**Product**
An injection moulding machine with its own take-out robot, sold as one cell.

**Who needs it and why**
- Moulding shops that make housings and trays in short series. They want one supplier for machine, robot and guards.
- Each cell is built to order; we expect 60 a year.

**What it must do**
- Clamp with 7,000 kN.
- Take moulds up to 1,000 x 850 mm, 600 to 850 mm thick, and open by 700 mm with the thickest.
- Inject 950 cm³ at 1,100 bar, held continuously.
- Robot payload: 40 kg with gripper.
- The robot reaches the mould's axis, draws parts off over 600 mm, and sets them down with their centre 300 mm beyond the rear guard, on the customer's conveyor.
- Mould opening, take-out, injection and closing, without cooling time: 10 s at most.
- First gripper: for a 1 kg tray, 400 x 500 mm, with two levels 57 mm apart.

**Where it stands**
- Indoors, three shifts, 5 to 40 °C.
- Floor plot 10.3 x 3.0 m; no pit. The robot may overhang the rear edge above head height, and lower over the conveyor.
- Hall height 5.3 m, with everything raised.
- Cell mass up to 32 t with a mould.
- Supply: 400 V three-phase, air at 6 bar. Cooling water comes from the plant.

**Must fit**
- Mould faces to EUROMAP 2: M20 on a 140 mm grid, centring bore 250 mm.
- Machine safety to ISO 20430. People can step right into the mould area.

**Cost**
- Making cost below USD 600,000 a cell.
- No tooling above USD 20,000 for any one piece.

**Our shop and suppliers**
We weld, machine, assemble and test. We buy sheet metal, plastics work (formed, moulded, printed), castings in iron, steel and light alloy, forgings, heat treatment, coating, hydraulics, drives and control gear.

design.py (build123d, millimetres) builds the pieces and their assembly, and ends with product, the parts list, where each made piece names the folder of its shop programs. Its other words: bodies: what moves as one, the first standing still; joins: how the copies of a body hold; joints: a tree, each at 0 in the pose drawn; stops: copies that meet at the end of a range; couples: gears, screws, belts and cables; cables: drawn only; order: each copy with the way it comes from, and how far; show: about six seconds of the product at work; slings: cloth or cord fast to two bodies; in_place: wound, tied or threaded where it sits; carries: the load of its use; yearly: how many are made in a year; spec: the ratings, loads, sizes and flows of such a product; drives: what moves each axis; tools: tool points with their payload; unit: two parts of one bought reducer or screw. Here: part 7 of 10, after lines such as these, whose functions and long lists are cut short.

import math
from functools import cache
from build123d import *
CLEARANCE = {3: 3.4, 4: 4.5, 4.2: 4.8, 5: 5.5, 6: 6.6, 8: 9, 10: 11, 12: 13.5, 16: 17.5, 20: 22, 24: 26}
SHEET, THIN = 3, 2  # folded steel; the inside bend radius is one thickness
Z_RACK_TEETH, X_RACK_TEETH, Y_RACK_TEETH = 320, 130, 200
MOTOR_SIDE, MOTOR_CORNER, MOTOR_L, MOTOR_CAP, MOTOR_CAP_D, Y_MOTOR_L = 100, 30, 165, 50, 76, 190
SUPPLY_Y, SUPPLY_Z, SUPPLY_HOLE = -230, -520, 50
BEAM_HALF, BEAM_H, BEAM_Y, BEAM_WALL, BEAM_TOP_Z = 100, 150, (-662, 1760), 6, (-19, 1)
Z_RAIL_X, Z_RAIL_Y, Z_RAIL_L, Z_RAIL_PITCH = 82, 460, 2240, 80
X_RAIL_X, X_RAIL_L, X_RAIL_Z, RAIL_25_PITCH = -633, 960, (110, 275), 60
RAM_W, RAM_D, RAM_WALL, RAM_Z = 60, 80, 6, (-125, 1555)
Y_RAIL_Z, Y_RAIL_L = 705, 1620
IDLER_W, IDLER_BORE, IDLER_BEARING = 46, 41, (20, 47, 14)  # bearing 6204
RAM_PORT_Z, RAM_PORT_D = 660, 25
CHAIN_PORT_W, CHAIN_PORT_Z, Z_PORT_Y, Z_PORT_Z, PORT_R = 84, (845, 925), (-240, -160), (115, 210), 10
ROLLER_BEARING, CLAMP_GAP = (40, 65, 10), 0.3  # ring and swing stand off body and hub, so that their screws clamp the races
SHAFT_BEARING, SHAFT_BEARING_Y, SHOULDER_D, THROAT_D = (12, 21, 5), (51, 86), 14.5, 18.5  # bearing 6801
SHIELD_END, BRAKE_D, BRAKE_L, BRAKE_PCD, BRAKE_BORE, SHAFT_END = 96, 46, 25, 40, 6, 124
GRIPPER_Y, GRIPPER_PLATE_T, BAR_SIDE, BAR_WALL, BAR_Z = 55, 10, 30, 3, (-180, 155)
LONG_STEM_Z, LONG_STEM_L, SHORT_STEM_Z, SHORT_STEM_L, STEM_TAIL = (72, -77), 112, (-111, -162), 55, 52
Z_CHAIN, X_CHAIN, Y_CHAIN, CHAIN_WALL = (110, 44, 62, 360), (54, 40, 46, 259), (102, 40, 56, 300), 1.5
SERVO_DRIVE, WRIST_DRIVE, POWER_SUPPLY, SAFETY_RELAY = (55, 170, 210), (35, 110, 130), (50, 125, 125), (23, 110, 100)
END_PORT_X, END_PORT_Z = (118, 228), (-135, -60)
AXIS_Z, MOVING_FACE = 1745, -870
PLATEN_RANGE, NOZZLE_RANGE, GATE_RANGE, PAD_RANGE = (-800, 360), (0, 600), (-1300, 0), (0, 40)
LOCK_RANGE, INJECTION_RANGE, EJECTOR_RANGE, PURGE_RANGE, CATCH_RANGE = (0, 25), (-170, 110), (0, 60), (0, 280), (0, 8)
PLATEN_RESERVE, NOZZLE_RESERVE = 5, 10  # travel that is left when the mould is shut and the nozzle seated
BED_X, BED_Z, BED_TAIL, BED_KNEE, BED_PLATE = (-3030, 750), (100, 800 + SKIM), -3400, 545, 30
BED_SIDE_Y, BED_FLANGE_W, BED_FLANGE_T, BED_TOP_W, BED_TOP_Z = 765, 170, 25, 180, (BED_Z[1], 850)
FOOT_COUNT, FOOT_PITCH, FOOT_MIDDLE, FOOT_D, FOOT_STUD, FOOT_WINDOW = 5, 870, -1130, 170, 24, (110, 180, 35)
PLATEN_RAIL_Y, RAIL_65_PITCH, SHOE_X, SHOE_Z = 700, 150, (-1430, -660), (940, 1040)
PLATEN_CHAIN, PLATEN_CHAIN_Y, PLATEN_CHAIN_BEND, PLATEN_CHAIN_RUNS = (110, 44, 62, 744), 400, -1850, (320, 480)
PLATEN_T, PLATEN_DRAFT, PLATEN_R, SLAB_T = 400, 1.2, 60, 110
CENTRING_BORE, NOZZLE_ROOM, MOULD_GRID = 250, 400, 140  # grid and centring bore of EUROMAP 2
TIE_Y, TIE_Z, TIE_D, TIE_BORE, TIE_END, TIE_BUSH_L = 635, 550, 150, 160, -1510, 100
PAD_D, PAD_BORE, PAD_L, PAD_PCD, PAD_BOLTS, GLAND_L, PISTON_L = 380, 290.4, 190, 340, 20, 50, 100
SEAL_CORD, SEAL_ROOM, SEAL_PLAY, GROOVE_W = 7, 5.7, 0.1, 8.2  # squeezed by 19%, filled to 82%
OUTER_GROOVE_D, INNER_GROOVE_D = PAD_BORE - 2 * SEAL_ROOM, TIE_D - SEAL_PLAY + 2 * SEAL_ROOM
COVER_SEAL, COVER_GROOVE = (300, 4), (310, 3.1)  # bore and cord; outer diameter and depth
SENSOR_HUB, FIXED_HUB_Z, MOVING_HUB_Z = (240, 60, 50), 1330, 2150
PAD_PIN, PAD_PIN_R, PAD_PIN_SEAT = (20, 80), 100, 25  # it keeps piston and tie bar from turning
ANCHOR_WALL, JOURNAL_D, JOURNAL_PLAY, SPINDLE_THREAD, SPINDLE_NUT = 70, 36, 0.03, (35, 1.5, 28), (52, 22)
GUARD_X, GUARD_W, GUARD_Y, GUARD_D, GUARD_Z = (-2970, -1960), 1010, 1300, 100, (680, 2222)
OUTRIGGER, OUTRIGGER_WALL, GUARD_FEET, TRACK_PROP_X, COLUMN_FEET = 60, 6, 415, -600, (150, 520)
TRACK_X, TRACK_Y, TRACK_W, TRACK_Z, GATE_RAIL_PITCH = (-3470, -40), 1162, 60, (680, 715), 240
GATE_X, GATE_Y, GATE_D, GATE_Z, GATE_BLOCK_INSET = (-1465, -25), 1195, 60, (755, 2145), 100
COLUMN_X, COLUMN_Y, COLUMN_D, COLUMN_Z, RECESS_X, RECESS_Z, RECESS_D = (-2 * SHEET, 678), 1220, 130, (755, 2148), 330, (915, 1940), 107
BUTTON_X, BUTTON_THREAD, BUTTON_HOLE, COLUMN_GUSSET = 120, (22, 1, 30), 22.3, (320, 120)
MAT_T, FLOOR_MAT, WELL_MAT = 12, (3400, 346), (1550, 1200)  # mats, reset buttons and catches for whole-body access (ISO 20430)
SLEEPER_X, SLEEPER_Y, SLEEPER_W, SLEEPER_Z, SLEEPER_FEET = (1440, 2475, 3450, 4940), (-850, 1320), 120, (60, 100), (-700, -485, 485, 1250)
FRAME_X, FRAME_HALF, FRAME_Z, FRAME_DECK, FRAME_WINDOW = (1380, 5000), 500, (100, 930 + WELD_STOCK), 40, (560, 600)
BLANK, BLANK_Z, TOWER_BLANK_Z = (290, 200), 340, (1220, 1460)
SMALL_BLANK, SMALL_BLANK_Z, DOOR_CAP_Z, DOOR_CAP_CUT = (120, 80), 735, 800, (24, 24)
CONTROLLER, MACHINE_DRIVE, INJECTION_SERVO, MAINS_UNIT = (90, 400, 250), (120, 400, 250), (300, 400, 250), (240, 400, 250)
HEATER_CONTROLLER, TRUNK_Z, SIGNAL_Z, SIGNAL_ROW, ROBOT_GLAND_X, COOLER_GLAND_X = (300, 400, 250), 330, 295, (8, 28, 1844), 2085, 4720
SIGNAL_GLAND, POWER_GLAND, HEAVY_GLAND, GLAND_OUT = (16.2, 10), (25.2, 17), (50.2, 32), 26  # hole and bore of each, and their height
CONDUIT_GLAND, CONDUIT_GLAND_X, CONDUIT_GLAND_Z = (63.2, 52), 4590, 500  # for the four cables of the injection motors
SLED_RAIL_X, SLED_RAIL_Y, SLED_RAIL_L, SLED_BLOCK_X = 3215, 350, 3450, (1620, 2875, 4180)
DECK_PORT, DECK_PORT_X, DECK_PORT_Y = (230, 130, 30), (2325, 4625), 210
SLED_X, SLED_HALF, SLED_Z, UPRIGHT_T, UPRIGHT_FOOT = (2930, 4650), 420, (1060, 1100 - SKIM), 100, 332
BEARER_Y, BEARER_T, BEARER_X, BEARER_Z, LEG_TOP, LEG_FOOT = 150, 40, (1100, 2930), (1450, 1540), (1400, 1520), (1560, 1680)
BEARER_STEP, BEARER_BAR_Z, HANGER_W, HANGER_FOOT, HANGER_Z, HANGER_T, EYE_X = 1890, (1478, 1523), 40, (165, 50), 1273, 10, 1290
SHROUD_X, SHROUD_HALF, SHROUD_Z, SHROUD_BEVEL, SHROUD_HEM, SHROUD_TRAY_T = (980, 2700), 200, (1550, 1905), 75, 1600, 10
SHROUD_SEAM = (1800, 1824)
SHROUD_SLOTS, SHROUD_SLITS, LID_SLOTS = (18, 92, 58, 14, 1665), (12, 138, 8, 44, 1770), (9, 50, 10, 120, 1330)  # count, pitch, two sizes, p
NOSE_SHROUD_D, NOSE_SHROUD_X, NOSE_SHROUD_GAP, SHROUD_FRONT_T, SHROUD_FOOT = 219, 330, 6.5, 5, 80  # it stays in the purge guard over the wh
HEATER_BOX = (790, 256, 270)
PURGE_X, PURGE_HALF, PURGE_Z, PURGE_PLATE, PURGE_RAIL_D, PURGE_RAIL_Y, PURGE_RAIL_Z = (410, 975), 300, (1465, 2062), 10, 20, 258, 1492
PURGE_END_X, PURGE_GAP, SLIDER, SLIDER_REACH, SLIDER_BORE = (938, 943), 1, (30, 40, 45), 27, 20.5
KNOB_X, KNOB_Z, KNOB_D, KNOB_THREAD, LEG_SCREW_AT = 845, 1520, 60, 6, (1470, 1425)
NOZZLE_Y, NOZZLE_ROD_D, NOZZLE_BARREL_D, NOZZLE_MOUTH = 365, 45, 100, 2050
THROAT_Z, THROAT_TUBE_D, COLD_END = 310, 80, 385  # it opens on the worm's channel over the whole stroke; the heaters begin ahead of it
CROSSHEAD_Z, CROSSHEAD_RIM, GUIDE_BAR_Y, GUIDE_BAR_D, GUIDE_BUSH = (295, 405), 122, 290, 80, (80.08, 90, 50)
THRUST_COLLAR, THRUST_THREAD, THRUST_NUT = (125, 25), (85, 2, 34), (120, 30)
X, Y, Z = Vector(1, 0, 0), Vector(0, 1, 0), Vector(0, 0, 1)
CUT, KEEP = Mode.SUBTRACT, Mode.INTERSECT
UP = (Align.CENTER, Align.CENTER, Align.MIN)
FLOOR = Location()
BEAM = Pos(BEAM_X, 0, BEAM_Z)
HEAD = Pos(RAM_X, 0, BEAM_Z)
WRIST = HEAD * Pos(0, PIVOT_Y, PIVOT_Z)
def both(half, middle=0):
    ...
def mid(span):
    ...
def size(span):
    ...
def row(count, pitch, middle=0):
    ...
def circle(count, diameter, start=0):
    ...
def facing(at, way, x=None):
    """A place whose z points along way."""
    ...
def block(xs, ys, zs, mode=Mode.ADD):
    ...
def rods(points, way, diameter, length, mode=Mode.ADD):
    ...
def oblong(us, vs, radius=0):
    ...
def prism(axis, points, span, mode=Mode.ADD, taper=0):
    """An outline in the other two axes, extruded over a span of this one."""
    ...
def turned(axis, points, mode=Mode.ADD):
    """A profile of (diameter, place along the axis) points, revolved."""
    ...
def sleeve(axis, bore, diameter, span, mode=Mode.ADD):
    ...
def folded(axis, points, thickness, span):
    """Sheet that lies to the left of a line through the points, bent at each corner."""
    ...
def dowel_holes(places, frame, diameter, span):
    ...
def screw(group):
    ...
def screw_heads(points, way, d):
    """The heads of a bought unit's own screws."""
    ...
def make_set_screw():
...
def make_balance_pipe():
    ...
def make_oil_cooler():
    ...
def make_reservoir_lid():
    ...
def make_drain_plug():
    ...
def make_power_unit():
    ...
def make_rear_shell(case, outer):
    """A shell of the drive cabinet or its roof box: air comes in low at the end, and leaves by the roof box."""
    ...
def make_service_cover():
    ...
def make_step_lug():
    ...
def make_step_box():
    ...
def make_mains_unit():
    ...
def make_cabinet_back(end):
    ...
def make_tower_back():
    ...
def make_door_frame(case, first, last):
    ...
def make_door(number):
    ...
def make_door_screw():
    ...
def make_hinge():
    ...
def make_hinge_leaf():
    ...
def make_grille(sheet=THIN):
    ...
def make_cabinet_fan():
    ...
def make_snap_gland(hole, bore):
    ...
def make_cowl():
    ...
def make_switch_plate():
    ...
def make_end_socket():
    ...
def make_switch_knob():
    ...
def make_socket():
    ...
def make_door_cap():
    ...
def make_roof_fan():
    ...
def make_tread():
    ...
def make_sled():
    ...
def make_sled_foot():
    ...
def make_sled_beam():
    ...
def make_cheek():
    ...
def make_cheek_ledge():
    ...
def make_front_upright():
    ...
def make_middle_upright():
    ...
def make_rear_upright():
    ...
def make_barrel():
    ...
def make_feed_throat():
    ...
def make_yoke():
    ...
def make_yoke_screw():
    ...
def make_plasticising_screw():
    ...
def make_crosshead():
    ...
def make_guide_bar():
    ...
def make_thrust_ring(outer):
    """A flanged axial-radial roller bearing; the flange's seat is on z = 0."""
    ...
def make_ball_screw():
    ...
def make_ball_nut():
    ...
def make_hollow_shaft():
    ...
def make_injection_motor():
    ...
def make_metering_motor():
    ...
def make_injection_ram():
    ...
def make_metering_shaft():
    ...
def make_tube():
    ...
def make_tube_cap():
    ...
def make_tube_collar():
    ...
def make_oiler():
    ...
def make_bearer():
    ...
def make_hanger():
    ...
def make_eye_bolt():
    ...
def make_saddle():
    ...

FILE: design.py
def make_shroud_tray():
    with BuildPart() as plate:
        block((SHROUD_X[0], BEARER_STEP), both(BEARER_Y + BEARER_T / 2 + 5), (BEARER_Z[1], SHROUD_Z[0]))
        HEATER_BOX_SCREWS.clear(FLOOR)
        dowel_holes([HARNESS_PORT], FLOOR, SUPPLY_HOLE, (-SHROUD_TRAY_T, 0))
        dowel_holes(EYE_BOLTS, FLOOR, CLEARANCE[16], (-SHROUD_TRAY_T, 0))
        SHROUD_FRONT_SCREWS.tap(FLOOR, SHROUD_TRAY_T)
    return plate.part


def make_heater_box():
    with BuildPart() as box:
        prism("Z", oblong(both(HEATER_BOX[0] / 2), both(HEATER_BOX[1] / 2), 8), (0, HEATER_BOX[2]))
        block(both(HEATER_BOX[0] / 2 - 3), both(HEATER_BOX[1] / 2 - 3), (16, HEATER_BOX[2] - 3), CUT)
        with Locations(*[(x, 0, z) for x in row(14, 26, 195) for z in both(14, HEATER_BOX[2] - 50)]):
            Box(12, HEATER_BOX[1], 14, mode=CUT)  # vents
        HEATER_BOX_SCREWS.tap(HEATER_BOX_AT, 14)
    return box.part


@cache
def make_shroud():
    with BuildPart() as shroud:
        block(SHROUD_X, both(THIN / 2), (SHROUD_HEM, SHROUD_SEAM[1]))
        for count, pitch, width, height, z in (SHROUD_SLOTS, SHROUD_SLITS):
            with Locations(*[(x, 0, z) for x in row(count, pitch, mid(SHROUD_X))]):
                Box(width, THIN, height, mode=CUT)  # vents
        SHROUD_SCREWS.clear(SHROUDS[0])
        SHROUD_LID_SCREWS.tap(SHROUDS[0], THIN)
    return shroud.part


def shroud_arch(half, low, top):
    right = [(half, low), (half, top - SHROUD_BEVEL), (half - SHROUD_BEVEL, top)]
    return right + [(-y, z) for y, z in right[::-1]]


def make_shroud_lid():
    with BuildPart() as lid:
        folded("X", shroud_arch(SHROUD_HALF + THIN, SHROUD_SEAM[0], SHROUD_Z[1]), THIN, SHROUD_X)
        count, pitch, width, length, middle = LID_SLOTS
        with Locations(*[(x, 0, SHROUD_Z[1]) for x in row(count, pitch, middle)]):
            Box(width, length, 2 * THIN, mode=CUT)  # vents
        with BuildSketch(Plane.XY.offset(SHROUD_Z[1])):  # open slot for the feed throat
            SlotCenterPoint((SHROUD_X[1], 0), (FEED_THROAT.position.X, 0), THROAT_TUBE_D + 4)
        extrude(amount=-THIN, mode=CUT)
        SHROUD_LID_SCREWS.clear(FLOOR)
    return lid.part

def make_shroud_front():
    x, (low, top) = SHROUD_X[0], SHROUD_Z
    with BuildPart() as front:
        folded("Y", [(x, top), (x, low), (x + SHROUD_FOOT, low)], SHROUD_FRONT_T, both(SHROUD_HALF))
        prism("X", shroud_arch(SHROUD_HALF - THIN - 1, low, top - THIN - 1), (x, x + SHROUD_FOOT), KEEP)
        rods([(x, 0, AXIS_Z)], X, NOSE_SHROUD_D - 2 * THIN, SHROUD_FRONT_T, CUT)
        SHROUD_FRONT_SCREWS.clear(FLOOR)
    return front.part


def make_nose_shroud():
    with BuildPart() as shroud:
        sleeve("X", NOSE_SHROUD_D - 2 * THIN, NOSE_SHROUD_D, (NOSE_SHROUD_X, SHROUD_X[0]))
    return shroud.part


def make_purge_plate():
    with BuildPart() as plate:
        block((PLATEN_T, PURGE_X[0]), both(PURGE_HALF), PURGE_Z)
        rods([(PLATEN_T, 0, AXIS_Z)], X, NOZZLE_ROOM, PURGE_PLATE, CUT)
        PURGE_SCREWS.clear(FLOOR)
    return plate.part


PURGE_INSIDE = (SHEET + PURGE_GAP - PURGE_HALF, PURGE_HALF - SHEET), (PURGE_Z[0] + SHEET, PURGE_Z[1] - SHEET - PURGE_GAP)


def make_purge_half():
    (near, _), (_, top) = PURGE_INSIDE
    with BuildPart() as half:  # the floor, which takes the purgings, and the far wall
        folded("X", [(near, PURGE_Z[0]), (PURGE_HALF, PURGE_Z[0]), (PURGE_HALF, top)], SHEET, PURGE_X)
        dowel_holes([PURGE_SWITCH], FLOOR, 12.5, (-SHEET, 0))
    return half.part


def make_purge_end():
    ys, zs = PURGE_INSIDE
    with BuildPart() as end:
        prism("X", oblong(ys, zs, SHEET + 1), PURGE_END_X)
        rods([(PURGE_END_X[0], 0, AXIS_Z)], X, NOSE_SHROUD_D + 2 * NOSE_SHROUD_GAP, size(PURGE_END_X), CUT)
        prism("X", oblong(both(9, ys[0]), both(KNOB_THREAD, KNOB_Z), 2), PURGE_END_X, CUT)  # the knob's stud passes here
        dowel_holes(PURGE_RAILS, FLOOR, PURGE_RAIL_D + 0.1, (0, size(PURGE_X)))
    return end.part


def make_purge_door():
    with BuildPart() as door:  # the roof and the near wall: they slide back over the barrel
        folded("X", [(PURGE_HALF, PURGE_Z[1]), (-PURGE_HALF, PURGE_Z[1]), (-PURGE_HALF, PURGE_Z[0])], SHEET, PURGE_X)
        dowel_holes([PURGE_KNOB], FLOOR, KNOB_THREAD, (-SHEET, 0))
        SLIDER_SCREWS.clear(FLOOR)
    return door.part


@cache
def make_door_slider():
    with BuildPart() as slider:
        Box(*SLIDER, align=UP)
        rods([(-SLIDER[0] / 2, 0, SLIDER_REACH)], X, SLIDER_BORE, SLIDER[0], CUT)
        SLIDER_SCREWS.tap(SLIDERS[0])
    return slider.part


@cache
def make_star_knob():
    with BuildPart() as knob:
        turned("Z", [(0, -10), (KNOB_THREAD, -10), (KNOB_THREAD, 0), (22, 0), (22, 16), (KNOB_D, 22), (KNOB_D, 36, 4), (0, 36)])
        rods(ring_of(5, KNOB_D + 10, 0), Z, 26, 36, CUT)
    return knob.part


@cache
def make_purge_rod():
    with BuildPart() as rod:
        Cylinder(PURGE_RAIL_D / 2, size(PURGE_X) + PURGE_RANGE[1], align=UP)
    return rod.part


NOZZLE_BORE = (NOZZLE_MOUTH + 70, NOZZLE_MOUTH + 120 + NOZZLE_RANGE[1] + NOZZLE_RESERVE)


@cache
def make_nozzle_rod():
    end = NOZZLE_BORE[1] - NOZZLE_RESERVE
    with BuildPart() as rod:
        prism("X", oblong(both(35), both(70), 10), (PLATEN_T, PLATEN_T + 25))
        turned("X", [(0, PLATEN_T), (NOZZLE_ROD_D, PLATEN_T), (NOZZLE_ROD_D, end - 50), (79.9, end - 50), (79.9, end), (0, end)])
        ROD_SCREWS.clear(NOZZLE_CYLINDERS[0])
    return rod.part


@cache
def make_nozzle_cylinder():
    (near, far), mouth, end, rod = NOZZLE_BORE, NOZZLE_MOUTH, SLED_X[0], NOZZLE_ROD_D + 0.1
    with BuildPart() as cylinder:
        turned("X", [(rod, mouth), (120, mouth, 8), (120, mouth + 90), (NOZZLE_BARREL_D, mouth + 90), (NOZZLE_BARREL_D, far + 40), (70, far + 60), (70, end), (0, end), (0, far), (80, far), (80, near), (rod, near)])
        screw_heads([(mouth, y, z) for y, z in circle(4, 84, 45)], -X, 10)
        prism("X", oblong(both(45), both(95), 10), (end - 25, end))
        CYLINDER_SCREWS.clear(NOZZLE_CYLINDERS[0])
    return cylinder.part


if __name__ == "__main__":
    assembly = Compound(children=[
        BEAM * make_pedestal_base(),  # Pedestal base-1
        PEDESTAL_SIDES[0] * make_pedestal_port_side(),  # Pedestal port side-1
        PEDESTAL_SIDES[1] * make_pedestal_side(),  # Pedestal side-1
        pedestal_wall(0)[0] * make_pedestal_wall(0),  # Pedestal front-1
        pedestal_wall(1)[0] * make_pedestal_wall(1),  # Pedestal rear-1
        BEAM * make_pedestal_top(),  # Pedestal top-1
        *[place * screw(PEDESTAL_SCREWS) for place in PEDESTAL_SCREWS.places],  # Pedestal screw
        CONNECTOR * make_base_connector(),  # Base connector-1
        *[place * screw(CONNECTOR_SCREWS) for place in CONNECTOR_SCREWS.places],  # Connector screw
        BEAM * make_beam_foot(),  # Beam foot-1
        BEAM * make_beam_channel(),  # Beam channel-1
        BEAM * make_beam_top(),  # Beam top-1
        *[place * make_beam_end() for place in BEAM_ENDS],  # Beam end
        BEAM_DOWELS[0] * make_dowel(10, 30),  # Beam dowel-1
        BEAM_DOWELS[1] * make_diamond_pin(10, 30),  # Diamond pin-1
        *[place * screw(BEAM_SCREWS) for place in BEAM_SCREWS.places],  # Beam screw
        *[place * make_rail(30, Z_RAIL_L, Z_RAIL_PITCH) for place in Z_RAILS],  # Z rail
        *[place * screw(Z_RAIL_SCREWS) for place in Z_RAIL_SCREWS.places],  # Z rail screw
        Z_RACK * make_rack(Z_RACK_TEETH),  # Z rack-1
        *[place * screw(Z_RACK_SCREWS) for place in Z_RACK_SCREWS.places],  # Z rack screw
        *[place * make_stop_block() for place in Z_STOPS + Z_STRIKERS],  # Stop block
        *[place * screw(Z_STOP_SCREWS) for place in Z_STOP_SCREWS.places],  # Z stop screw
        *[place * make_buffer(30, 8, 16) for place in Z_BUFFERS],  # Z buffer
        BEAM * make_z_tray(),  # Z tray-1
        *[place * screw(Z_TRAY_SCREWS) for place in Z_TRAY_SCREWS.places],  # Z tray screw
        *[place * make_clinch_nut(5) for place in Z_CHAIN_SCREWS.nuts()],  # Z tray nut
        Z_CHAIN_AT * make_chain(Z_CHAIN, Z_CHAIN_RUNS),  # Z chain-1
        *[place * screw(Z_CHAIN_SCREWS) for place in Z_CHAIN_SCREWS.places],  # Z chain screw
        END_BOX * make_end_box(),  # End box-1
        *[place * make_end_post() for place in END_POSTS],  # End box post
        BEAM * make_end_rib(),  # End box rib-1
        FAN * make_filter_fan(),  # Filter fan-1
        *[place * screw(END_BOX_SCREWS) for place in END_BOX_SCREWS.places],  # End box screw
        *[place * make_clinch_nut(5) for place in END_BOX_NUTS],  # Z tray nut
        *[place * make_clinch_nut(6) for place in AIR_UNIT_SCREWS.nuts()],  # Air unit nut
        EARTH_TAG * make_earth_tag(),  # Earth tag-1
        *[place * screw(EARTH_SCREW) for place in EARTH_SCREW.places],  # Earth screw
        BEAM_LINER * make_liner(SUPPLY_HOLE, SUPPLY_HOLE, SUPPLY_HOLE / 2, SHEET + BEAM_WALL),  # Beam port liner-1
        END_LINER * make_liner(size(END_PORT_X), size(END_PORT_Z), PORT_R, SHEET),  # End port liner-1
        *[place * make_module(*SERVO_DRIVE) for place in SERVO_DRIVES],  # Servo drive
        *[place * screw(SERVO_DRIVE_SCREWS) for place in SERVO_DRIVE_SCREWS.places],  # Servo drive screw
        WRIST_DRIVE_AT * make_module(*WRIST_DRIVE),  # Wrist drive-1
        *[place * screw(WRIST_DRIVE_SCREWS) for place in WRIST_DRIVE_SCREWS.places],  # Servo drive screw
        POWER_SUPPLIES[0] * make_module(*POWER_SUPPLY),  # Logic supply-1
        POWER_SUPPLIES[1] * make_module(*POWER_SUPPLY),  # Wrist supply-1
        *[place * screw(POWER_SUPPLY_SCREWS) for place in POWER_SUPPLY_SCREWS.places],  # Servo drive screw
        SAFETY_RELAY_AT * make_module(*SAFETY_RELAY),  # Safety relay-1
        *[place * screw(SAFETY_RELAY_SCREWS) for place in SAFETY_RELAY_SCREWS.places],  # Servo drive screw
        AIR_UNIT * make_air_unit(),  # Air unit-1
        AIR_UNIT * make_air_knob(),  # Air knob-1
        *[place * screw(AIR_UNIT_SCREWS) for place in AIR_UNIT_SCREWS.places],  # Air unit screw
        BEAM * make_end_hood(),  # End hood-1
        BEAM * make_end_trim(),  # End trim-1
        *[place * screw(END_HOOD_SCREWS) for place in END_HOOD_SCREWS.places],  # End hood screw
        *[place * make_block(30) for place in Z_BLOCKS],  # Z block
        BEAM * make_z_carriage(),  # Z carriage-1
        *[place * screw(Z_BLOCK_SCREWS) for place in Z_BLOCK_SCREWS.places],  # Z block screw
        *[place * screw(Z_STRIKER_SCREWS) for place in Z_STRIKER_SCREWS.places],  # Z stop screw
        *[place * make_gearbox() for place in GEARBOXES[:2]],  # Gearbox
        *[place * make_gearbox_output() for place in PINIONS[:2]],  # Gearbox output
        *[place * make_motor(MOTOR_L) for place in [Z_GEARBOX, X_GEARBOX]],  # Servo motor
        *[place * make_motor_rotor(MOTOR_L) for place in [Z_GEARBOX, X_GEARBOX]],  # Servo rotor
        *[place * make_pinion() for place in PINIONS],  # Pinion
        *[place * make_key() for place in PINIONS],  # Pinion key
        *[place * make_set_screw() for place in SET_SCREWS],  # Set screw
        *[place * screw(Z_GEARBOX_SCREWS) for place in Z_GEARBOX_SCREWS.places],  # Z gearbox screw
        BEAM * make_z_bracket(),  # Z bracket-1
        *[place * screw(Z_BRACKET_SCREWS) for place in Z_BRACKET_SCREWS.places],  # End hood screw
        *[place * make_clinch_nut(5) for place in Z_CHAIN_END_SCREWS.nuts()],  # Z tray nut
        Z_LINER * make_liner(size(Z_PORT_Y), size(Z_PORT_Z), PORT_R, SHEET),  # Z port liner-1
        *[place * screw(Z_CHAIN_END_SCREWS) for place in Z_CHAIN_END_SCREWS.places],  # Z chain screw
        BEAM * make_arm_foot(),  # Arm foot-1
        BEAM * make_arm_back(),  # Arm back-1
        BEAM * make_arm_web(),  # Arm web-1
        BEAM * make_arm_top(),  # Arm top-1
        BEAM * make_arm_stop(),  # Arm stop-1
        BEAM * make_arm_tip(),  # Arm tip-1
        *[place * make_dowel(10, 30) for place in ARM_DOWELS],  # Beam dowel
        *[place * screw(ARM_SCREWS) for place in ARM_SCREWS.places],  # Arm screw
        *[place * screw(ARM_TIP_SCREWS) for place in ARM_TIP_SCREWS.places],  # Arm tip screw
        *[place * make_rail(25, X_RAIL_L, RAIL_25_PITCH) for place in X_RAILS],  # X rail
        *[place * screw(X_RAIL_SCREWS) for place in X_RAIL_SCREWS.places],  # Z gearbox screw
        X_RACK * make_rack(X_RACK_TEETH),  # X rack-1
        *[place * screw(X_RACK_SCREWS) for place in X_RACK_SCREWS.places],  # Z gearbox screw
        *[place * make_buffer(25, 6, 10) for place in X_BUFFERS + Y_BUFFERS],  # Buffer
        BEAM * make_x_tray(),  # X tray-1
        *[place * screw(X_TRAY_SCREWS) for place in X_TRAY_SCREWS.places],  # X tray screw
        *[place * make_clinch_nut(5) for place in X_CHAIN_SCREWS.nuts()],  # Z tray nut
        X_CHAIN_AT * make_chain(X_CHAIN, X_CHAIN_RUNS),  # X chain-1
        *[place * screw(X_CHAIN_SCREWS) for place in X_CHAIN_SCREWS.places],  # Z chain screw
        BEAM * make_z_hood(),  # Z hood-1
        BEAM * make_z_back(),  # Z hood back-1
        BEAM * make_z_trim(),  # Z trim-1
        *[place * screw(Z_HOOD_SCREWS) for place in Z_HOOD_SCREWS.places],  # End hood screw
        *[place * make_block(25) for place in X_BLOCKS + Y_BLOCKS],  # Runner block
        HEAD * make_x_carriage(),  # X carriage-1
        *[place * screw(X_BLOCK_SCREWS) for place in X_BLOCK_SCREWS.places],  # Arm tip screw
        *[place * screw(Y_BLOCK_SCREWS) for place in Y_BLOCK_SCREWS.places],  # Arm tip screw
        HEAD * make_shelf(),  # Shelf-1
        *[place * screw(SHELF_SCREWS) for place in SHELF_SCREWS.places],  # Z rail screw
        *[place * screw(X_GEARBOX_SCREWS) for place in X_GEARBOX_SCREWS.places],  # Z gearbox screw
        *[place * screw(X_CHAIN_END_SCREWS) for place in X_CHAIN_END_SCREWS.places],  # Z chain screw
        HEAD * make_lug(),  # Lug-1
        *[place * screw(LUG_SCREWS) for place in LUG_SCREWS.places],  # Z gearbox screw
        GEARBOXES[2] * make_gearbox(),  # Y gearbox-1
        Y_PINION * make_gearbox_output(),  # Y gearbox output-1
        Y_GEARBOX * make_motor(Y_MOTOR_L),  # Y motor-1
        Y_GEARBOX * make_motor_rotor(Y_MOTOR_L),  # Y rotor-1
        *[place * screw(Y_GEARBOX_SCREWS) for place in Y_GEARBOX_SCREWS.places],  # Z gearbox screw
        AXLE * make_idler_axle(),  # Idler axle-1
        *[place * screw(AXLE_SCREWS) for place in AXLE_SCREWS.places],  # Axle screw
        IDLER * make_idler(),  # Idler-1
        *[place * make_ring(IDLER_BEARING[0], 28.6, IDLER_BEARING[2]) for place in IDLER_BEARINGS],  # Idler bearing inner
        *[place * make_ring(29.1, *IDLER_BEARING[1:]) for place in IDLER_BEARINGS],  # Idler bearing outer
        AXLE * Pos(0, 0, CIRCLIP_Z) * make_external_circlip_ring(),  # Circlip-1
        HEAD * make_y_bracket(),  # Y bracket-1
        *[place * screw(Y_BRACKET_SCREWS) for place in Y_BRACKET_SCREWS.places],  # Y bracket screw
        *[place * make_clinch_nut(5) for place in Y_BRACKET_NUTS],  # Z tray nut
        Y_CHAIN_AT * make_chain(Y_CHAIN, Y_CHAIN_RUNS, inner_foot=True),  # Y chain-1
        *[place * screw(Y_CHAIN_SCREWS) for place in Y_CHAIN_SCREWS.places],  # Z chain screw
        HEAD * make_x_hood(),  # X hood-1
        HEAD * make_x_trim(),  # X trim-1
        *[place * make_standoff() for place in STANDOFFS.places],  # Hood standoff
        *[place * screw(X_HOOD_SCREWS) for place in X_HOOD_SCREWS.places],  # End hood screw
        *[place * screw(APRON_SCREWS) for place in APRON_SCREWS.places],  # End hood screw
        HEAD * make_ram_tube(),  # Ram tube-1
        HEAD * make_rack_ledge(),  # Rack ledge-1
        HEAD * make_ram_foot(),  # Ram foot-1
        HEAD * make_ram_head(),  # Ram head-1
        HEAD * make_ram_stop(),  # Ram stop-1
        HEAD * make_ram_cap(),  # Ram cap-1
        *[place * screw(RAM_HEAD_SCREWS) for place in RAM_HEAD_SCREWS.places],  # Z gearbox screw
        *[place * screw(RAM_STOP_SCREWS) for place in RAM_STOP_SCREWS.places],  # Z gearbox screw
        Y_RAIL * make_rail(25, Y_RAIL_L, RAIL_25_PITCH),  # Y rail-1
        *[place * screw(Y_RAIL_SCREWS) for place in Y_RAIL_SCREWS.places],  # Arm tip screw
        Y_RACK * make_rack(Y_RACK_TEETH),  # Y rack-1
        *[place * screw(Y_RACK_SCREWS) for place in Y_RACK_SCREWS.places],  # Z rack screw
        VALVE_BASE * make_valve_base(),  # Valve base-1
        *[place * screw(VALVE_BASE_SCREWS) for place in VALVE_BASE_SCREWS.places],  # End box screw
        *[place * make_clinch_nut(5) for place in VALVE_BASE_NUTS],  # Z tray nut
        CHAIN_LINER * make_liner(CHAIN_PORT_W, size(CHAIN_PORT_Z), PORT_R, SHEET),  # Chain port liner-1

        RAM_LINER * make_liner(RAM_PORT_D, RAM_PORT_D, RAM_PORT_D / 2, RAM_WALL),  # Ram port liner-1
        VALVES * make_module(*VALVES_SIZE),  # Valve terminal-1
        *[place * screw(VALVES_SCREWS) for place in VALVES_SCREWS.places],  # Servo drive screw
        BUS_MODULE * make_module(*BUS_MODULE_SIZE),  # Bus module-1
        *[place * screw(BUS_MODULE_SCREWS) for place in BUS_MODULE_SCREWS.places],  # Servo drive screw
        *[place * screw(Y_CHAIN_END_SCREWS) for place in Y_CHAIN_END_SCREWS.places],  # Z chain screw
        VALVE_COVER * make_valve_cover(),  # Valve cover-1
        VALVE_COVER * make_valve_trim(),  # Valve trim-1
        *[place * screw(VALVE_COVER_SCREWS) for place in VALVE_COVER_SCREWS.places],  # Z chain screw
        WRIST * make_wrist_body(),  # Wrist body-1
        WRIST_DOWELS[0] * make_dowel(6, 16),  # Wrist dowel-1
        WRIST_DOWELS[1] * make_wrist_diamond_pin(6, 16),  # Wrist diamond pin-1
        *[place * screw(WRIST_SCREWS) for place in WRIST_SCREWS.places],  # Arm tip screw
        ROLLER_BEARING_AT * make_ring(53, *ROLLER_BEARING[1:]),  # Roller bearing outer-1
        ROLLER_BEARING_AT * make_ring(ROLLER_BEARING[0], 52.6, ROLLER_BEARING[2]),  # Roller bearing inner-1
        WRIST * make_bearing_ring(),  # Bearing ring-1
        *[place * screw(RING_SCREWS) for place in RING_SCREWS.places],  # Ring screw
        WRIST * make_circular_spline(),  # Circular spline-1
        WRIST * make_flexspline(),  # Flexspline-1
        WRIST * make_wave_generator(),  # Wave generator-1
        WRIST * make_wave_key(),  # Wave key-1
        *[place * screw(SPLINE_SCREWS) for place in SPLINE_SCREWS.places],  # Spline screw
        WRIST * make_motor_case(),  # Motor case-1
        *[place * screw(CASE_SCREWS) for place in CASE_SCREWS.places],  # Case screw
        WRIST * make_stator(),  # Stator-1
        WRIST * make_magnet_rotor(),  # Magnet rotor-1
        WRIST * make_rotor_shaft(),  # Rotor shaft-1
        *[place * make_ring(SHAFT_BEARING[0], 14.9, SHAFT_BEARING[2]) for place in SHAFT_BEARINGS],  # Shaft bearing inner
        *[place * make_ring(15.4, *SHAFT_BEARING[1:]) for place in SHAFT_BEARINGS],  # Shaft bearing outer
        WRIST * make_end_shield(),  # End shield-1
        *[WRIST * facing(hole, Y) * make_ring(*LEAD_BUSH) for hole in LEAD_HOLES],  # Lead bush
        WRIST * make_brake_body(),  # Brake body-1
        WRIST * make_brake_disc(),  # Brake disc-1
        *[place * screw(BRAKE_SCREWS) for place in BRAKE_SCREWS.places],  # Brake screw
        WRIST * facing((0, SHAFT_END, 0), Y) * make_encoder_magnet(),  # Encoder magnet-1
        WRIST * make_encoder(),  # Encoder-1
        *[place * screw(ENCODER_SCREWS) for place in ENCODER_SCREWS.places],  # Encoder screw
        WRIST * make_end_cap(),  # End cap-1
        *[place * screw(CAP_SCREWS) for place in CAP_SCREWS.places],  # Cap screw
        SENSOR_BOX * make_sensor_box(),  # Sensor box-1
        *[place * screw(SENSOR_BOX_SCREWS) for place in SENSOR_BOX_SCREWS.places],  # Sensor box screw
        BOARD * make_sensor_board(),  # Sensor board-1
        *[place * screw(BOARD_SCREWS) for place in BOARD_SCREWS.places],  # Board screw
        SENSOR_BOX * make_sensor_lid(),  # Sensor lid-1
        *[place * screw(LID_SCREWS) for place in LID_SCREWS.places],  # Encoder screw
        SENSOR_GLAND * make_gland(12),  # Gland-1
        MOTOR_GLAND * make_gland(16),  # Motor gland-1
        WRIST * make_output_hub(),  # Output hub-1
        *[place * screw(CUP_SCREWS) for place in CUP_SCREWS.places],  # Cup screw
        WRIST * make_swing(),  # Swing-1
        *[place * screw(SWING_SCREWS) for place in SWING_SCREWS.places],  # Swing screw
        WRIST * make_tool_flange(),  # Tool flange-1
        *[place * screw(FLANGE_SCREWS) for place in FLANGE_SCREWS.places],  # Z gearbox screw
        *[place * make_dowel(6, 16) for place in TOOL_DOWELS],  # Wrist dowel
        *[place * make_dowel(6, 16) for place in FLANGE_DOWELS],  # Wrist dowel
        WRIST * make_gripper_plate(),  # Gripper plate-1
        *[place * screw(TOOL_SCREWS) for place in TOOL_SCREWS.places],  # Tool screw
        WRIST * make_gripper_bar(),  # Gripper bar-1
        *[place * make_tube_plug(BAR_SIDE, BAR_WALL, 0) for place in BAR_PLUGS],  # Bar plug
        *[place * screw(BAR_SCREWS) for place in BAR_SCREWS.places],  # Bar screw
        *[place * make_stem(LONG_STEM_L) for place in LONG_STEMS],  # Long stem
        *[place * make_stem(SHORT_STEM_L) for place in SHORT_STEMS],  # Short stem
        *[place * make_stem_nut() for place in STEM_NUTS],  # Stem nut
        *[place * make_cup() for place in CUPS],  # Suction cup
        *[place * make_bed_side() for place in BED_SIDES],  # Bed side
        *[place * make_bed_flange() for place in BED_SIDES],  # Bed flange
        *[place * make_bed_top() for place in BED_TOPS],  # Bed top
        *[place * make_bed_rib() for place in BED_RIBS],  # Bed rib
        *[place * make_bed_cross() for place in BED_CROSSES],  # Bed cross plate
        FLOOR * make_bed_end(),  # Bed end-1
        *[place * make_outrigger(GUARD_Y - 10, GUARD_Y - GUARD_D / 2) for place in OUTRIGGERS],  # Guard outrigger
        *[place * make_tube_plug(OUTRIGGER, OUTRIGGER_WALL, OUTRIGGER_WALL) for place in OUTRIGGER_PLUGS],  # Outrigger plug
        *[place * make_outrigger(GATE_Y, COLUMN_Y - COLUMN_D + 10) for place in BRACKETS],  # Short outrigger
        *[place * make_column_gusset() for place in COLUMN_GUSSETS],  # Column gusset
        *[place * make_track() for place in TRACKS],  # Gate track
        *[place * make_guard_floor() for place in GUARD_FLOORS],  # Guard floor
        WELL_FLOOR * make_well_floor(),  # Well floor-1
        *[place * make_flat(*FLOOR_MAT, MAT_T) for place in FLOOR_MATS],  # Floor mat
        WELL_MAT_AT * make_flat(*WELL_MAT, MAT_T),  # Well mat-1
        PLATEN_TRAY * make_platen_tray(),  # Platen tray-1
        *[place * make_clinch_nut(5) for place in PLATEN_CHAIN_SCREWS.nuts()],  # Z tray nut
        PLATEN_CHAIN_AT * make_chain(PLATEN_CHAIN, PLATEN_CHAIN_RUNS),  # Platen chain-1
        *[place * screw(PLATEN_CHAIN_SCREWS) for place in PLATEN_CHAIN_SCREWS.places],  # Z chain screw
        FLOOR * make_tail_floor(),  # Tail floor-1
        *[place * screw(TAIL_FLOOR_SCREWS) for place in TAIL_FLOOR_SCREWS.places],  # Guard sheet screw
        *[place * make_foot(BED_Z[0] - BED_FLANGE_T, 190) for place in BED_FEET],  # Bed foot
        *[place * make_nut(FOOT_STUD, 36, 21.5) for place in FOOT_NUTS],  # Foot nut
        *[place * make_rail(65, size(PLATEN_RAIL_X), RAIL_65_PITCH) for place in PLATEN_RAILS],  # Platen rail
        *[place * screw(PLATEN_RAIL_SCREWS) for place in PLATEN_RAIL_SCREWS.places],  # Platen rail screw
        *[place * make_block(65) for place in PLATEN_BLOCKS + SLED_BLOCKS],  # Heavy block
        *[place * make_platen_stop() for place in PLATEN_STOPS],  # Platen stop
        *[place * screw(PLATEN_STOP_SCREWS) for place in PLATEN_STOP_SCREWS.places],  # Platen stop screw
        FIXED_PLATEN * make_fixed_platen(),  # Fixed platen-1
        *[place * make_ring(TIE_D, TIE_BORE + 0.06, TIE_BUSH_L) for place in TIE_BUSHES],  # Tie bar bush
        *[place * screw(PLATEN_FOOT_SCREWS) for place in PLATEN_FOOT_SCREWS.places],  # Platen foot screw
        *[place * make_anchor() for place in TRAVELS],  # Spindle anchor
        *[place * screw(ANCHOR_SCREWS) for place in ANCHOR_SCREWS.places],  # Anchor screw
        *[place * screw(STAY_FOOT_SCREWS) for place in STAY_FOOT_SCREWS.places],  # Arm screw
        *[place * make_spindle() for place in TRAVELS],  # Travel spindle
        *[place * make_spindle_key() for place in TRAVELS],  # Spindle key
        *[place * make_lock_nut(SPINDLE_THREAD[0], *SPINDLE_NUT) for place in SPINDLE_NUTS],  # Spindle nut
        *[place * make_pad_cylinder() for place in PADS],  # Pad cylinder
        *[place * make_pad_gland() for place in PADS],  # Pad gland
        *[place * make_seal(OUTER_GROOVE_D) for place in OUTER_SEALS],  # Outer seal
        *[place * make_slide_seal(PAD_BORE, OUTER_GROOVE_D) for place in PISTON_SEALS],  # Piston seal
        *[place * make_slide_seal(TIE_D - SEAL_PLAY, INNER_GROOVE_D) for place in OUTER_SEALS],  # Rod seal
        *[place * make_dowel(*PAD_PIN) for place in PAD_PINS],  # Pad pin
        *[place * make_seal(INNER_GROOVE_D - 2 * SEAL_CORD) for place in INNER_SEALS],  # Inner seal
        *[place * make_seal(*COVER_SEAL) for place in COVER_SEALS],  # Cover seal
        *[place * make_guide_strip() for place in PADS],  # Guide strip
        *[place * make_oil_elbow() for place in OIL_ELBOWS],  # Oil elbow
        *[place * make_pad_cover() for place in DOMES],  # Pad cover
        *[place * screw(PAD_SCREWS) for place in PAD_SCREWS.places],  # Pad screw
        *[place * make_pad_sensor() for place in PAD_SENSORS],  # Pad sensor
        *[place * make_tie_bar() for place in PADS],  # Tie bar
        *[place * make_piston() for place in PADS],  # Piston
        *[place * screw(PISTON_SCREWS) for place in PISTON_SCREWS.places],  # Piston screw
        *[place * make_pad_magnet() for place in PAD_MAGNETS],  # Pad magnet
        *[place * screw(MAGNET_SCREWS) for place in MAGNET_SCREWS.places],  # Connector screw
        *[place * make_module(*SENSOR_HUB) for place in SENSOR_HUBS],  # Sensor hub
        *[place * screw(FIXED_HUB_SCREWS) for place in FIXED_HUB_SCREWS.places],  # Servo drive screw
        *[place * screw(MOVING_HUB_SCREWS) for place in MOVING_HUB_SCREWS.places],  # Servo drive screw
        MOULDS[1] * make_mould_half(1),  # Fixed mould half-1
        *[place * screw(MOULD_SCREWS) for place in MOULD_SCREWS.places],  # Mould screw
        *[place * screw(ARCH_SCREWS) for place in ARCH_SCREWS.places],  # Mould screw
        MOVING_PLATEN * make_moving_platen(),  # Moving platen-1
        *[place * make_shoe() for place in BED_TOPS],  # Platen shoe
        *[place * make_gusset() for place in BED_TOPS],  # Shoe gusset
        *[place * screw(SHOE_SCREWS) for place in SHOE_SCREWS.places],  # Shoe screw
        CHAIN_ARM * make_chain_arm(),  # Chain arm-1
        *[place * screw(CHAIN_ARM_SCREWS) for place in CHAIN_ARM_SCREWS.places],  # Z chain screw
        *[place * make_travel_drive() for place in TRAVELS],  # Travel drive
        *[place * screw(TRAVEL_SCREWS) for place in TRAVEL_SCREWS.places],  # Travel screw
        *[place * make_lock() for place in LOCKS],  # Tie bar lock
        *[place * make_half_nut() for place in HALF_NUTS],  # Half nut
        *[place * make_lock_cylinder() for place in LOCK_CYLINDERS],  # Lock cylinder
        *[place * make_lock_rod() for place in LOCK_CYLINDERS],  # Lock rod
        *[place * make_lock_cover() for place in LOCK_COVERS],  # Lock cover
        *[place * screw(LOCK_SCREWS) for place in LOCK_SCREWS.places],  # Lock screw
        EJECTOR * make_ejector(),  # Ejector-1
        EJECTOR * make_ejector_rod(),  # Ejector rod-1
        *[place * screw(EJECTOR_SCREWS) for place in EJECTOR_SCREWS.places],  # Shoe screw
        MOULDS[0] * make_mould_half(0),  # Moving mould half-1
        MOULDS[0] * make_ejector_plate(),  # Ejector plate-1
        *[place * make_guard() for place in GUARDS],  # Guard panel
        *[place * make_end_guard() for place in END_GUARDS],  # End guard
        *[place * screw(GUARD_SCREWS) for place in GUARD_SCREWS.places],  # End box screw
        *[place * screw(SEAM_SCREWS) for place in SEAM_SCREWS.places],  # Seam screw
        *[place * screw(END_SEAM_SCREWS) for place in END_SEAM_SCREWS.places],  # Seam screw
        *[place * make_nut(8, 13, 6.8) for place in SEAM_NUTS],  # Seam nut
        *[place * make_rail(25, size(GATE_RAIL_X), GATE_RAIL_PITCH) for place in GATE_RAILS],  # Gate rail
        *[place * screw(GATE_RAIL_SCREWS) for place in GATE_RAIL_SCREWS.places],  # Z gearbox screw
        *[place * make_stop_block() for place in GATE_STOPS],  # Gate stop
        *[place * screw(GATE_STOP_SCREWS) for place in GATE_STOP_SCREWS.places],  # Z stop screw
        *[place * make_block(25) for place in GATE_BLOCKS],  # Gate block
        GATES[0] * make_gate(0),  # Gate-1
        GATES[1] * make_gate(1),  # Rear gate-1
        *[place * screw(GATE_SCREWS) for place in GATE_SCREWS.places],  # End box screw
        *[place * screw(REAR_GATE_SCREWS) for place in REAR_GATE_SCREWS.places],  # End box screw
        *[place * make_pane(0) for place in NARROW_PANES],  # Narrow pane
        *[place * make_pane(1) for place in WIDE_PANES],  # Wide pane
        *[place * make_pane_stud() for place in PANE_STUDS],  # Pane stud
        *[place * make_pane_frame() for place in PANE_FRAMES],  # Pane frame
        *[place * make_nut(5, 8, 4.7) for place in PANE_NUTS],  # Pane nut
        *[place * make_handle_plate() for place in HANDLE_PLATES],  # Handle plate
        *[place * screw(HANDLE_SCREWS) for place in HANDLE_SCREWS.places],  # Z chain screw

        *[place * screw(REAR_HANDLE_SCREWS) for place in REAR_HANDLE_SCREWS.places],  # Z chain screw
        *[place * make_gate_tag() for place in GATE_TAGS],  # Gate tag
        *[place * make_handle() for place in HANDLES],  # Gate handle
        COLUMNS[0] * make_column(),  # Column-1
        RECESS * make_recess(),  # Column recess-1
        COLUMNS[1] * make_rear_column(),  # Rear column-1
        FASCIA * make_fascia(),  # Column fascia-1
        STATUS_LAMP * make_status_lamp(),  # Status lamp-1
        FLOOR * make_return_panel(-1),  # Return panel-1
        FLOOR * make_return_panel(1),  # Rear return panel-1
        *[place * screw(RETURN_SCREWS) for place in RETURN_SCREWS.places],  # Guard sheet screw
        *[place * screw(COLUMN_SCREWS) for place in COLUMN_SCREWS.places],  # End box screw
        *[place * make_stay() for place in STAYS],  # Column stay
        *[place * make_gate_guide() for place in GATE_GUIDES],  # Gate guide
        *[place * make_gate_catch() for place in CATCHES],  # Gate catch
        *[place * make_catch_bolt() for place in CATCHES],  # Catch bolt
        *[place * screw(CATCH_SCREWS) for place in CATCH_SCREWS.places],  # Servo drive screw
        *[place * make_guard_tie() for place in GUARD_TIES],  # Guard tie
        *[place * screw(STAY_SCREWS) for place in STAY_SCREWS.places],  # Stay screw
        *[place * screw(GUARD_TIE_SCREWS) for place in GUARD_TIE_SCREWS.places],  # Z tray screw
        *[place * make_gate_switch() for place in GATE_SWITCHES],  # Gate switch
        *[place * make_stem_nut() for place in GATE_SWITCH_NUTS],  # Stem nut
        CONSOLE * make_console(),  # Console-1
        CONSOLE * make_screen(),  # Screen-1
        *[place * screw(CONSOLE_SCREWS) for place in CONSOLE_SCREWS.places],  # Air unit screw
        *[place * make_stop_button() for place in STOP_BUTTONS],  # Stop button
        *[place * make_reset_button() for place in RESET_BUTTONS],  # Reset button
        *[place * make_nut(BUTTON_THREAD[0], 27, 5) for place in BUTTON_NUTS],  # Button nut
        BEACON * make_beacon_base(),  # Beacon base-1
        BEACON * make_beacon_lens(),  # Beacon lens-1
        BEACON * facing((0, 0, -SHEET), -Z) * make_stem_nut(),  # Beacon nut-1
        *[place * make_sleeper() for place in SLEEPERS],  # Sleeper
        *[place * make_link() for place in LINKS],  # Bed link
        *[place * screw(LINK_SCREWS) for place in LINK_SCREWS.places],  # Pedestal screw
        *[place * make_foot(SLEEPER_Z[0], 96) for place in SLEEPER_FEET_AT],  # Sleeper foot
        *[place * make_frame_side() for place in FRAME_SIDES],  # Frame side
        *[place * make_frame_cross() for place in FRAME_CROSSES],  # Frame cross plate
        FLOOR * make_deck(),  # Frame deck-1
        *[place * make_liner(*DECK_PORT, FRAME_DECK) for place in DECK_PORTS],  # Deck liner
        FRAME_CROSSES[2] * make_end_panel(),  # End panel-1
        *[place * screw(END_PANEL_SCREWS) for place in END_PANEL_SCREWS.places],  # Guard sheet screw
        TANK.inner * make_tank_shell(),  # Oil tank inner shell-1
        TANK.outer * make_piped_shell(TANK, 0),  # Oil tank outer shell-1
        RESERVOIR.inner * make_reservoir_shell(),  # Reservoir inner shell-1
        RESERVOIR.outer * make_piped_shell(RESERVOIR, 1),  # Reservoir outer shell-1
        PIPE * make_balance_pipe(),  # Balance pipe-1
        DRIVE_CABINET.inner * make_rear_shell(DRIVE_CABINET, False),  # Drive cabinet inner shell-1
        DRIVE_CABINET.outer * make_rear_shell(DRIVE_CABINET, True),  # Drive cabinet outer shell-1
        ROOF_BOX.inner * make_rear_shell(ROOF_BOX, False),  # Roof box inner shell-1
        ROOF_BOX.outer * make_rear_shell(ROOF_BOX, True),  # Roof box outer shell-1
        STEP * make_step_box(),  # Step box-1
        *[place * make_step_lug() for place in STEP_LUGS],  # Step lug
        *[place * screw(STEP_SCREWS) for place in STEP_SCREWS.places],  # End hood screw
        POWER_UNIT * make_power_unit(),  # Power unit-1
        *[place * screw(POWER_UNIT_SCREWS) for place in POWER_UNIT_SCREWS.places],  # Tool screw
        RESERVOIR_LID * make_reservoir_lid(),  # Reservoir lid-1
        *[place * screw(RESERVOIR_SCREWS) for place in RESERVOIR_SCREWS.places],  # Seam screw
        COOLER * make_oil_cooler(),  # Oil cooler-1
        *[place * screw(COOLER_SCREWS) for place in COOLER_SCREWS.places],  # Seam screw
        *[place * make_drain_plug() for place in DRAIN_PLUGS],  # Drain plug
        *[place * make_service_cover() for place in SERVICE_COVERS],  # Service cover
        *[place * screw(SERVICE_SCREWS) for place in SERVICE_SCREWS.places],  # Service screw
        *[place * make_grille(SHEET) for place in REAR_GRILLES],  # Rear grille
        CABINET.inner * make_cabinet_back(False),  # Cabinet back-1
        CABINET.inner * make_cabinet_back(True),  # Cabinet back end-1
        CABINET.outer * make_door_frame(CABINET, 0, 7),  # Cabinet front-1
        TOWER.inner * make_tower_back(),  # Tower back-1
        TOWER.outer * make_door_frame(TOWER, 7, 9),  # Tower front-1
        *[place * screw(CABINET_SCREWS) for place in CABINET_SCREWS.places],  # Cabinet screw
        *[place * make_snap_gland(*SIGNAL_GLAND) for place in SIGNAL_GLANDS],  # Signal gland
        *[place * make_snap_gland(*POWER_GLAND) for place in POWER_GLANDS],  # Power gland
        *[place * make_snap_gland(*HEAVY_GLAND) for place in HEAVY_GLANDS],  # Heavy gland
        CONDUIT_GLAND_AT * make_snap_gland(*CONDUIT_GLAND),  # Conduit gland-1
        CONTROLLER_AT * make_module(*CONTROLLER),  # Machine controller-1
        *[place * make_module(*MACHINE_DRIVE) for place in MACHINE_DRIVES],  # Machine drive
        INJECTION_SERVO_AT * make_module(*INJECTION_SERVO),  # Injection servo-1
        HEATER_CONTROLLER_AT * make_module(*HEATER_CONTROLLER),  # Heater controller-1
        MAINS_UNIT_AT * make_mains_unit(),  # Mains unit-1
        *[place * screw(MODULE_SCREWS) for place in MODULE_SCREWS.places],  # Servo drive screw
        *[place * make_clinch_nut(5) for place in MODULE_SCREWS.nuts()],  # Z tray nut
        DOORS[0] * make_door(0),  # Socket door-1
        *[place * make_door(1) for place in [DOORS[1], DOORS[5]]],  # Grille door
        *[place * make_door(2) for place in DOORS[2:4]],  # Plain door
        DOORS[4] * make_door(4),  # Cowl door-1
        DOORS[6] * make_door(6),  # Switch door-1
        DOORS[7] * make_door(7),  # Tower grille door-1
        DOORS[8] * make_door(8),  # Tower cowl door-1
        *[place * make_flat(*BLANK, THIN) for place in BLANKS],  # Blank plate
        SMALL_BLANK_AT * make_flat(*SMALL_BLANK, THIN),  # Small blank plate-1
        DOOR_CAP * make_door_cap(),  # Door cap-1
        *[place * make_door_screw() for place in DOOR_SCREWS],  # Door lock
        *[place * make_clinch_nut(6) for place in DOOR_NUTS],  # Air unit nut
        *[place * make_hinge() for place in HINGES],  # Door hinge
        *[place * make_hinge_leaf() for place in HINGES],  # Hinge leaf
        *[place * make_grille() for place in GRILLES],  # Grille
        *[place * make_cabinet_fan() for place in CABINET_FANS],  # Cabinet fan
        *[place * make_cowl() for place in COWLS],  # Cowl
        MAIN_SWITCH * make_switch_plate(),  # Switch plate-1
        MAIN_SWITCH * make_switch_knob(),  # Switch knob-1
        END_SOCKET * make_end_socket(),  # End socket-1
        *[place * make_socket() for place in SOCKETS],  # Socket
        ROOF_FAN * make_roof_fan(),  # Roof vent-1
        FLOOR * make_tread(),  # Tread plate-1
        *[place * screw(TREAD_SCREWS) for place in TREAD_SCREWS.places],  # Guard sheet screw
        *[place * make_clinch_nut(6) for place in TREAD_SCREWS.nuts()],  # Air unit nut
        *[place * make_rail(65, SLED_RAIL_L, RAIL_65_PITCH) for place in SLED_RAILS],  # Sled rail
        *[place * screw(SLED_RAIL_SCREWS) for place in SLED_RAIL_SCREWS.places],  # Platen rail screw
        FLOOR * make_purge_plate(),  # Purge plate-1
        FLOOR * make_purge_half(),  # Purge guard half-1
        FLOOR * make_purge_end(),  # Purge end plate-1
        FLOOR * make_purge_door(),  # Purge door-1
        *[place * make_door_slider() for place in SLIDERS],  # Door slider
        *[place * screw(SLIDER_SCREWS) for place in SLIDER_SCREWS.places],  # Z chain screw
        PURGE_SWITCH * make_gate_switch(),  # Gate switch-5
        PURGE_SWITCH * facing((0, 0, -SHEET), -Z) * make_stem_nut(),  # Stem nut-9
        PURGE_TAG * make_gate_tag(),  # Gate tag-5
        PURGE_KNOB * make_star_knob(),  # Star knob-1
        *[place * make_purge_rod() for place in PURGE_RAILS],  # Purge guard rail
        *[place * screw(PURGE_SCREWS) for place in PURGE_SCREWS.places],  # Cabinet screw
        *[place * make_nozzle_rod() for place in NOZZLE_CYLINDERS],  # Nozzle rod
        *[place * screw(ROD_SCREWS) for place in ROD_SCREWS.places],  # Rod screw
        FLOOR * make_sled(),  # Sled-1
        FLOOR * make_sled_beam(),  # Sled beam-1
        *[place * screw(SLED_BEAM_SCREWS) for place in SLED_BEAM_SCREWS.places],  # Sled beam screw
        *[place * make_cheek_ledge() for place in CHEEK_LEDGES],  # Cheek ledge
        *[place * make_sled_foot() for place in SLED_FEET],  # Sled foot
        *[place * make_cheek() for place in CHEEKS],  # Sled cheek
        *[place * screw(SLED_SCREWS) for place in SLED_SCREWS.places],  # Platen rail screw
        FRONT_UPRIGHT * make_front_upright(),  # Front upright-1
        MIDDLE_UPRIGHT * make_middle_upright(),  # Middle upright-1
        *[place * make_rear_upright() for place in REAR_UPRIGHTS],  # Rear upright
        *[place * make_bearer() for place in BEARERS],  # Barrel bearer
        *[place * screw(LEG_SCREWS) for place in LEG_SCREWS.places],  # Leg screw
        FLOOR * make_shroud_tray(),  # Shroud tray-1
        HARNESS_PORT * make_liner(SUPPLY_HOLE, SUPPLY_HOLE, SUPPLY_HOLE / 2, SHEET + BEAM_WALL),  # Beam port liner-2
        HEATER_BOX_AT * make_heater_box(),  # Heater box-1
        *[place * screw(HEATER_BOX_SCREWS) for place in HEATER_BOX_SCREWS.places],  # Tool screw
        *[place * make_tube() for place in TUBES],  # Spindle tube
        *[place * make_tube_cap() for place in TUBES],  # Tube cap
        *[place * make_tube_collar() for place in COLLARS],  # Tube collar
        *[place * make_oiler() for place in OILERS],  # Lubricator
        BARREL * make_barrel(),  # Barrel-1
        BARREL * make_plasticising_screw(),  # Plasticising worm-1
        *[place * screw(BARREL_SCREWS) for place in BARREL_SCREWS.places],  # Barrel screw
        FEED_THROAT * make_feed_throat(),  # Feed throat-1
        *[place * screw(THROAT_SCREWS) for place in THROAT_SCREWS.places],  # Cabinet screw
        FLOOR * make_yoke(),  # Barrel yoke-1
        *[place * make_yoke_screw() for place in YOKE_SCREWS],  # Yoke screw
        *[place * make_nut(20, 30, 18) for place in YOKE_NUTS],  # Yoke nut
        DRIVE_AXIS * make_crosshead(),  # Crosshead-1
        *[place * make_guide_bar() for place in GUIDE_BARS],  # Guide bar
        *[place * make_ring(*GUIDE_BUSH) for place in GUIDE_BUSHES],  # Guide bush
        *[place * make_thrust_ring(True) for place in THRUST_BEARINGS],  # Thrust bearing outer
        *[place * make_thrust_ring(False) for place in THRUST_BEARINGS],  # Thrust bearing inner
        *[place * make_lock_nut(THRUST_THREAD[0], *THRUST_NUT) for place in THRUST_NUTS],  # Thrust nut
        *[place * make_ball_screw() for place in BALL_SCREWS],  # Injection spindle
        *[place * make_ball_nut() for place in BALL_SCREWS],  # Ball nut
        *[place * make_injection_motor() for place in INJECTION_MOTORS],  # Injection motor
        *[place * make_hollow_shaft() for place in HOLLOW_SHAFTS],  # Injection motor output
        *[place * screw(THRUST_SCREWS) for place in THRUST_SCREWS.places],  # Arm screw
        *[place * screw(BALL_NUT_SCREWS) for place in BALL_NUT_SCREWS.places],  # Arm screw
        *[place * screw(INJECTION_MOTOR_SCREWS) for place in INJECTION_MOTOR_SCREWS.places],  # Arm screw
        INJECTION * make_metering_motor(),  # Metering motor-1
        INJECTION * make_hollow_shaft(),  # Metering rotor-1
        DRIVE_AXIS * make_injection_ram(),  # Injection ram-1
        DRIVE_AXIS * make_metering_shaft(),  # Metering shaft-1
        *[place * screw(INJECTION_SCREWS) for place in INJECTION_SCREWS.places],  # Anchor screw
        *[place * make_shroud() for place in SHROUDS],  # Barrel shroud
        *[place * make_saddle() for place in SADDLES],  # Shroud saddle
        FLOOR * make_hanger(),  # Hanger-1
        *[place * make_eye_bolt() for place in EYE_BOLTS],  # Eye bolt
        *[place * screw(SHROUD_SCREWS) for place in SHROUD_SCREWS.places],  # End box screw
        FLOOR * make_shroud_lid(),  # Shroud lid-1
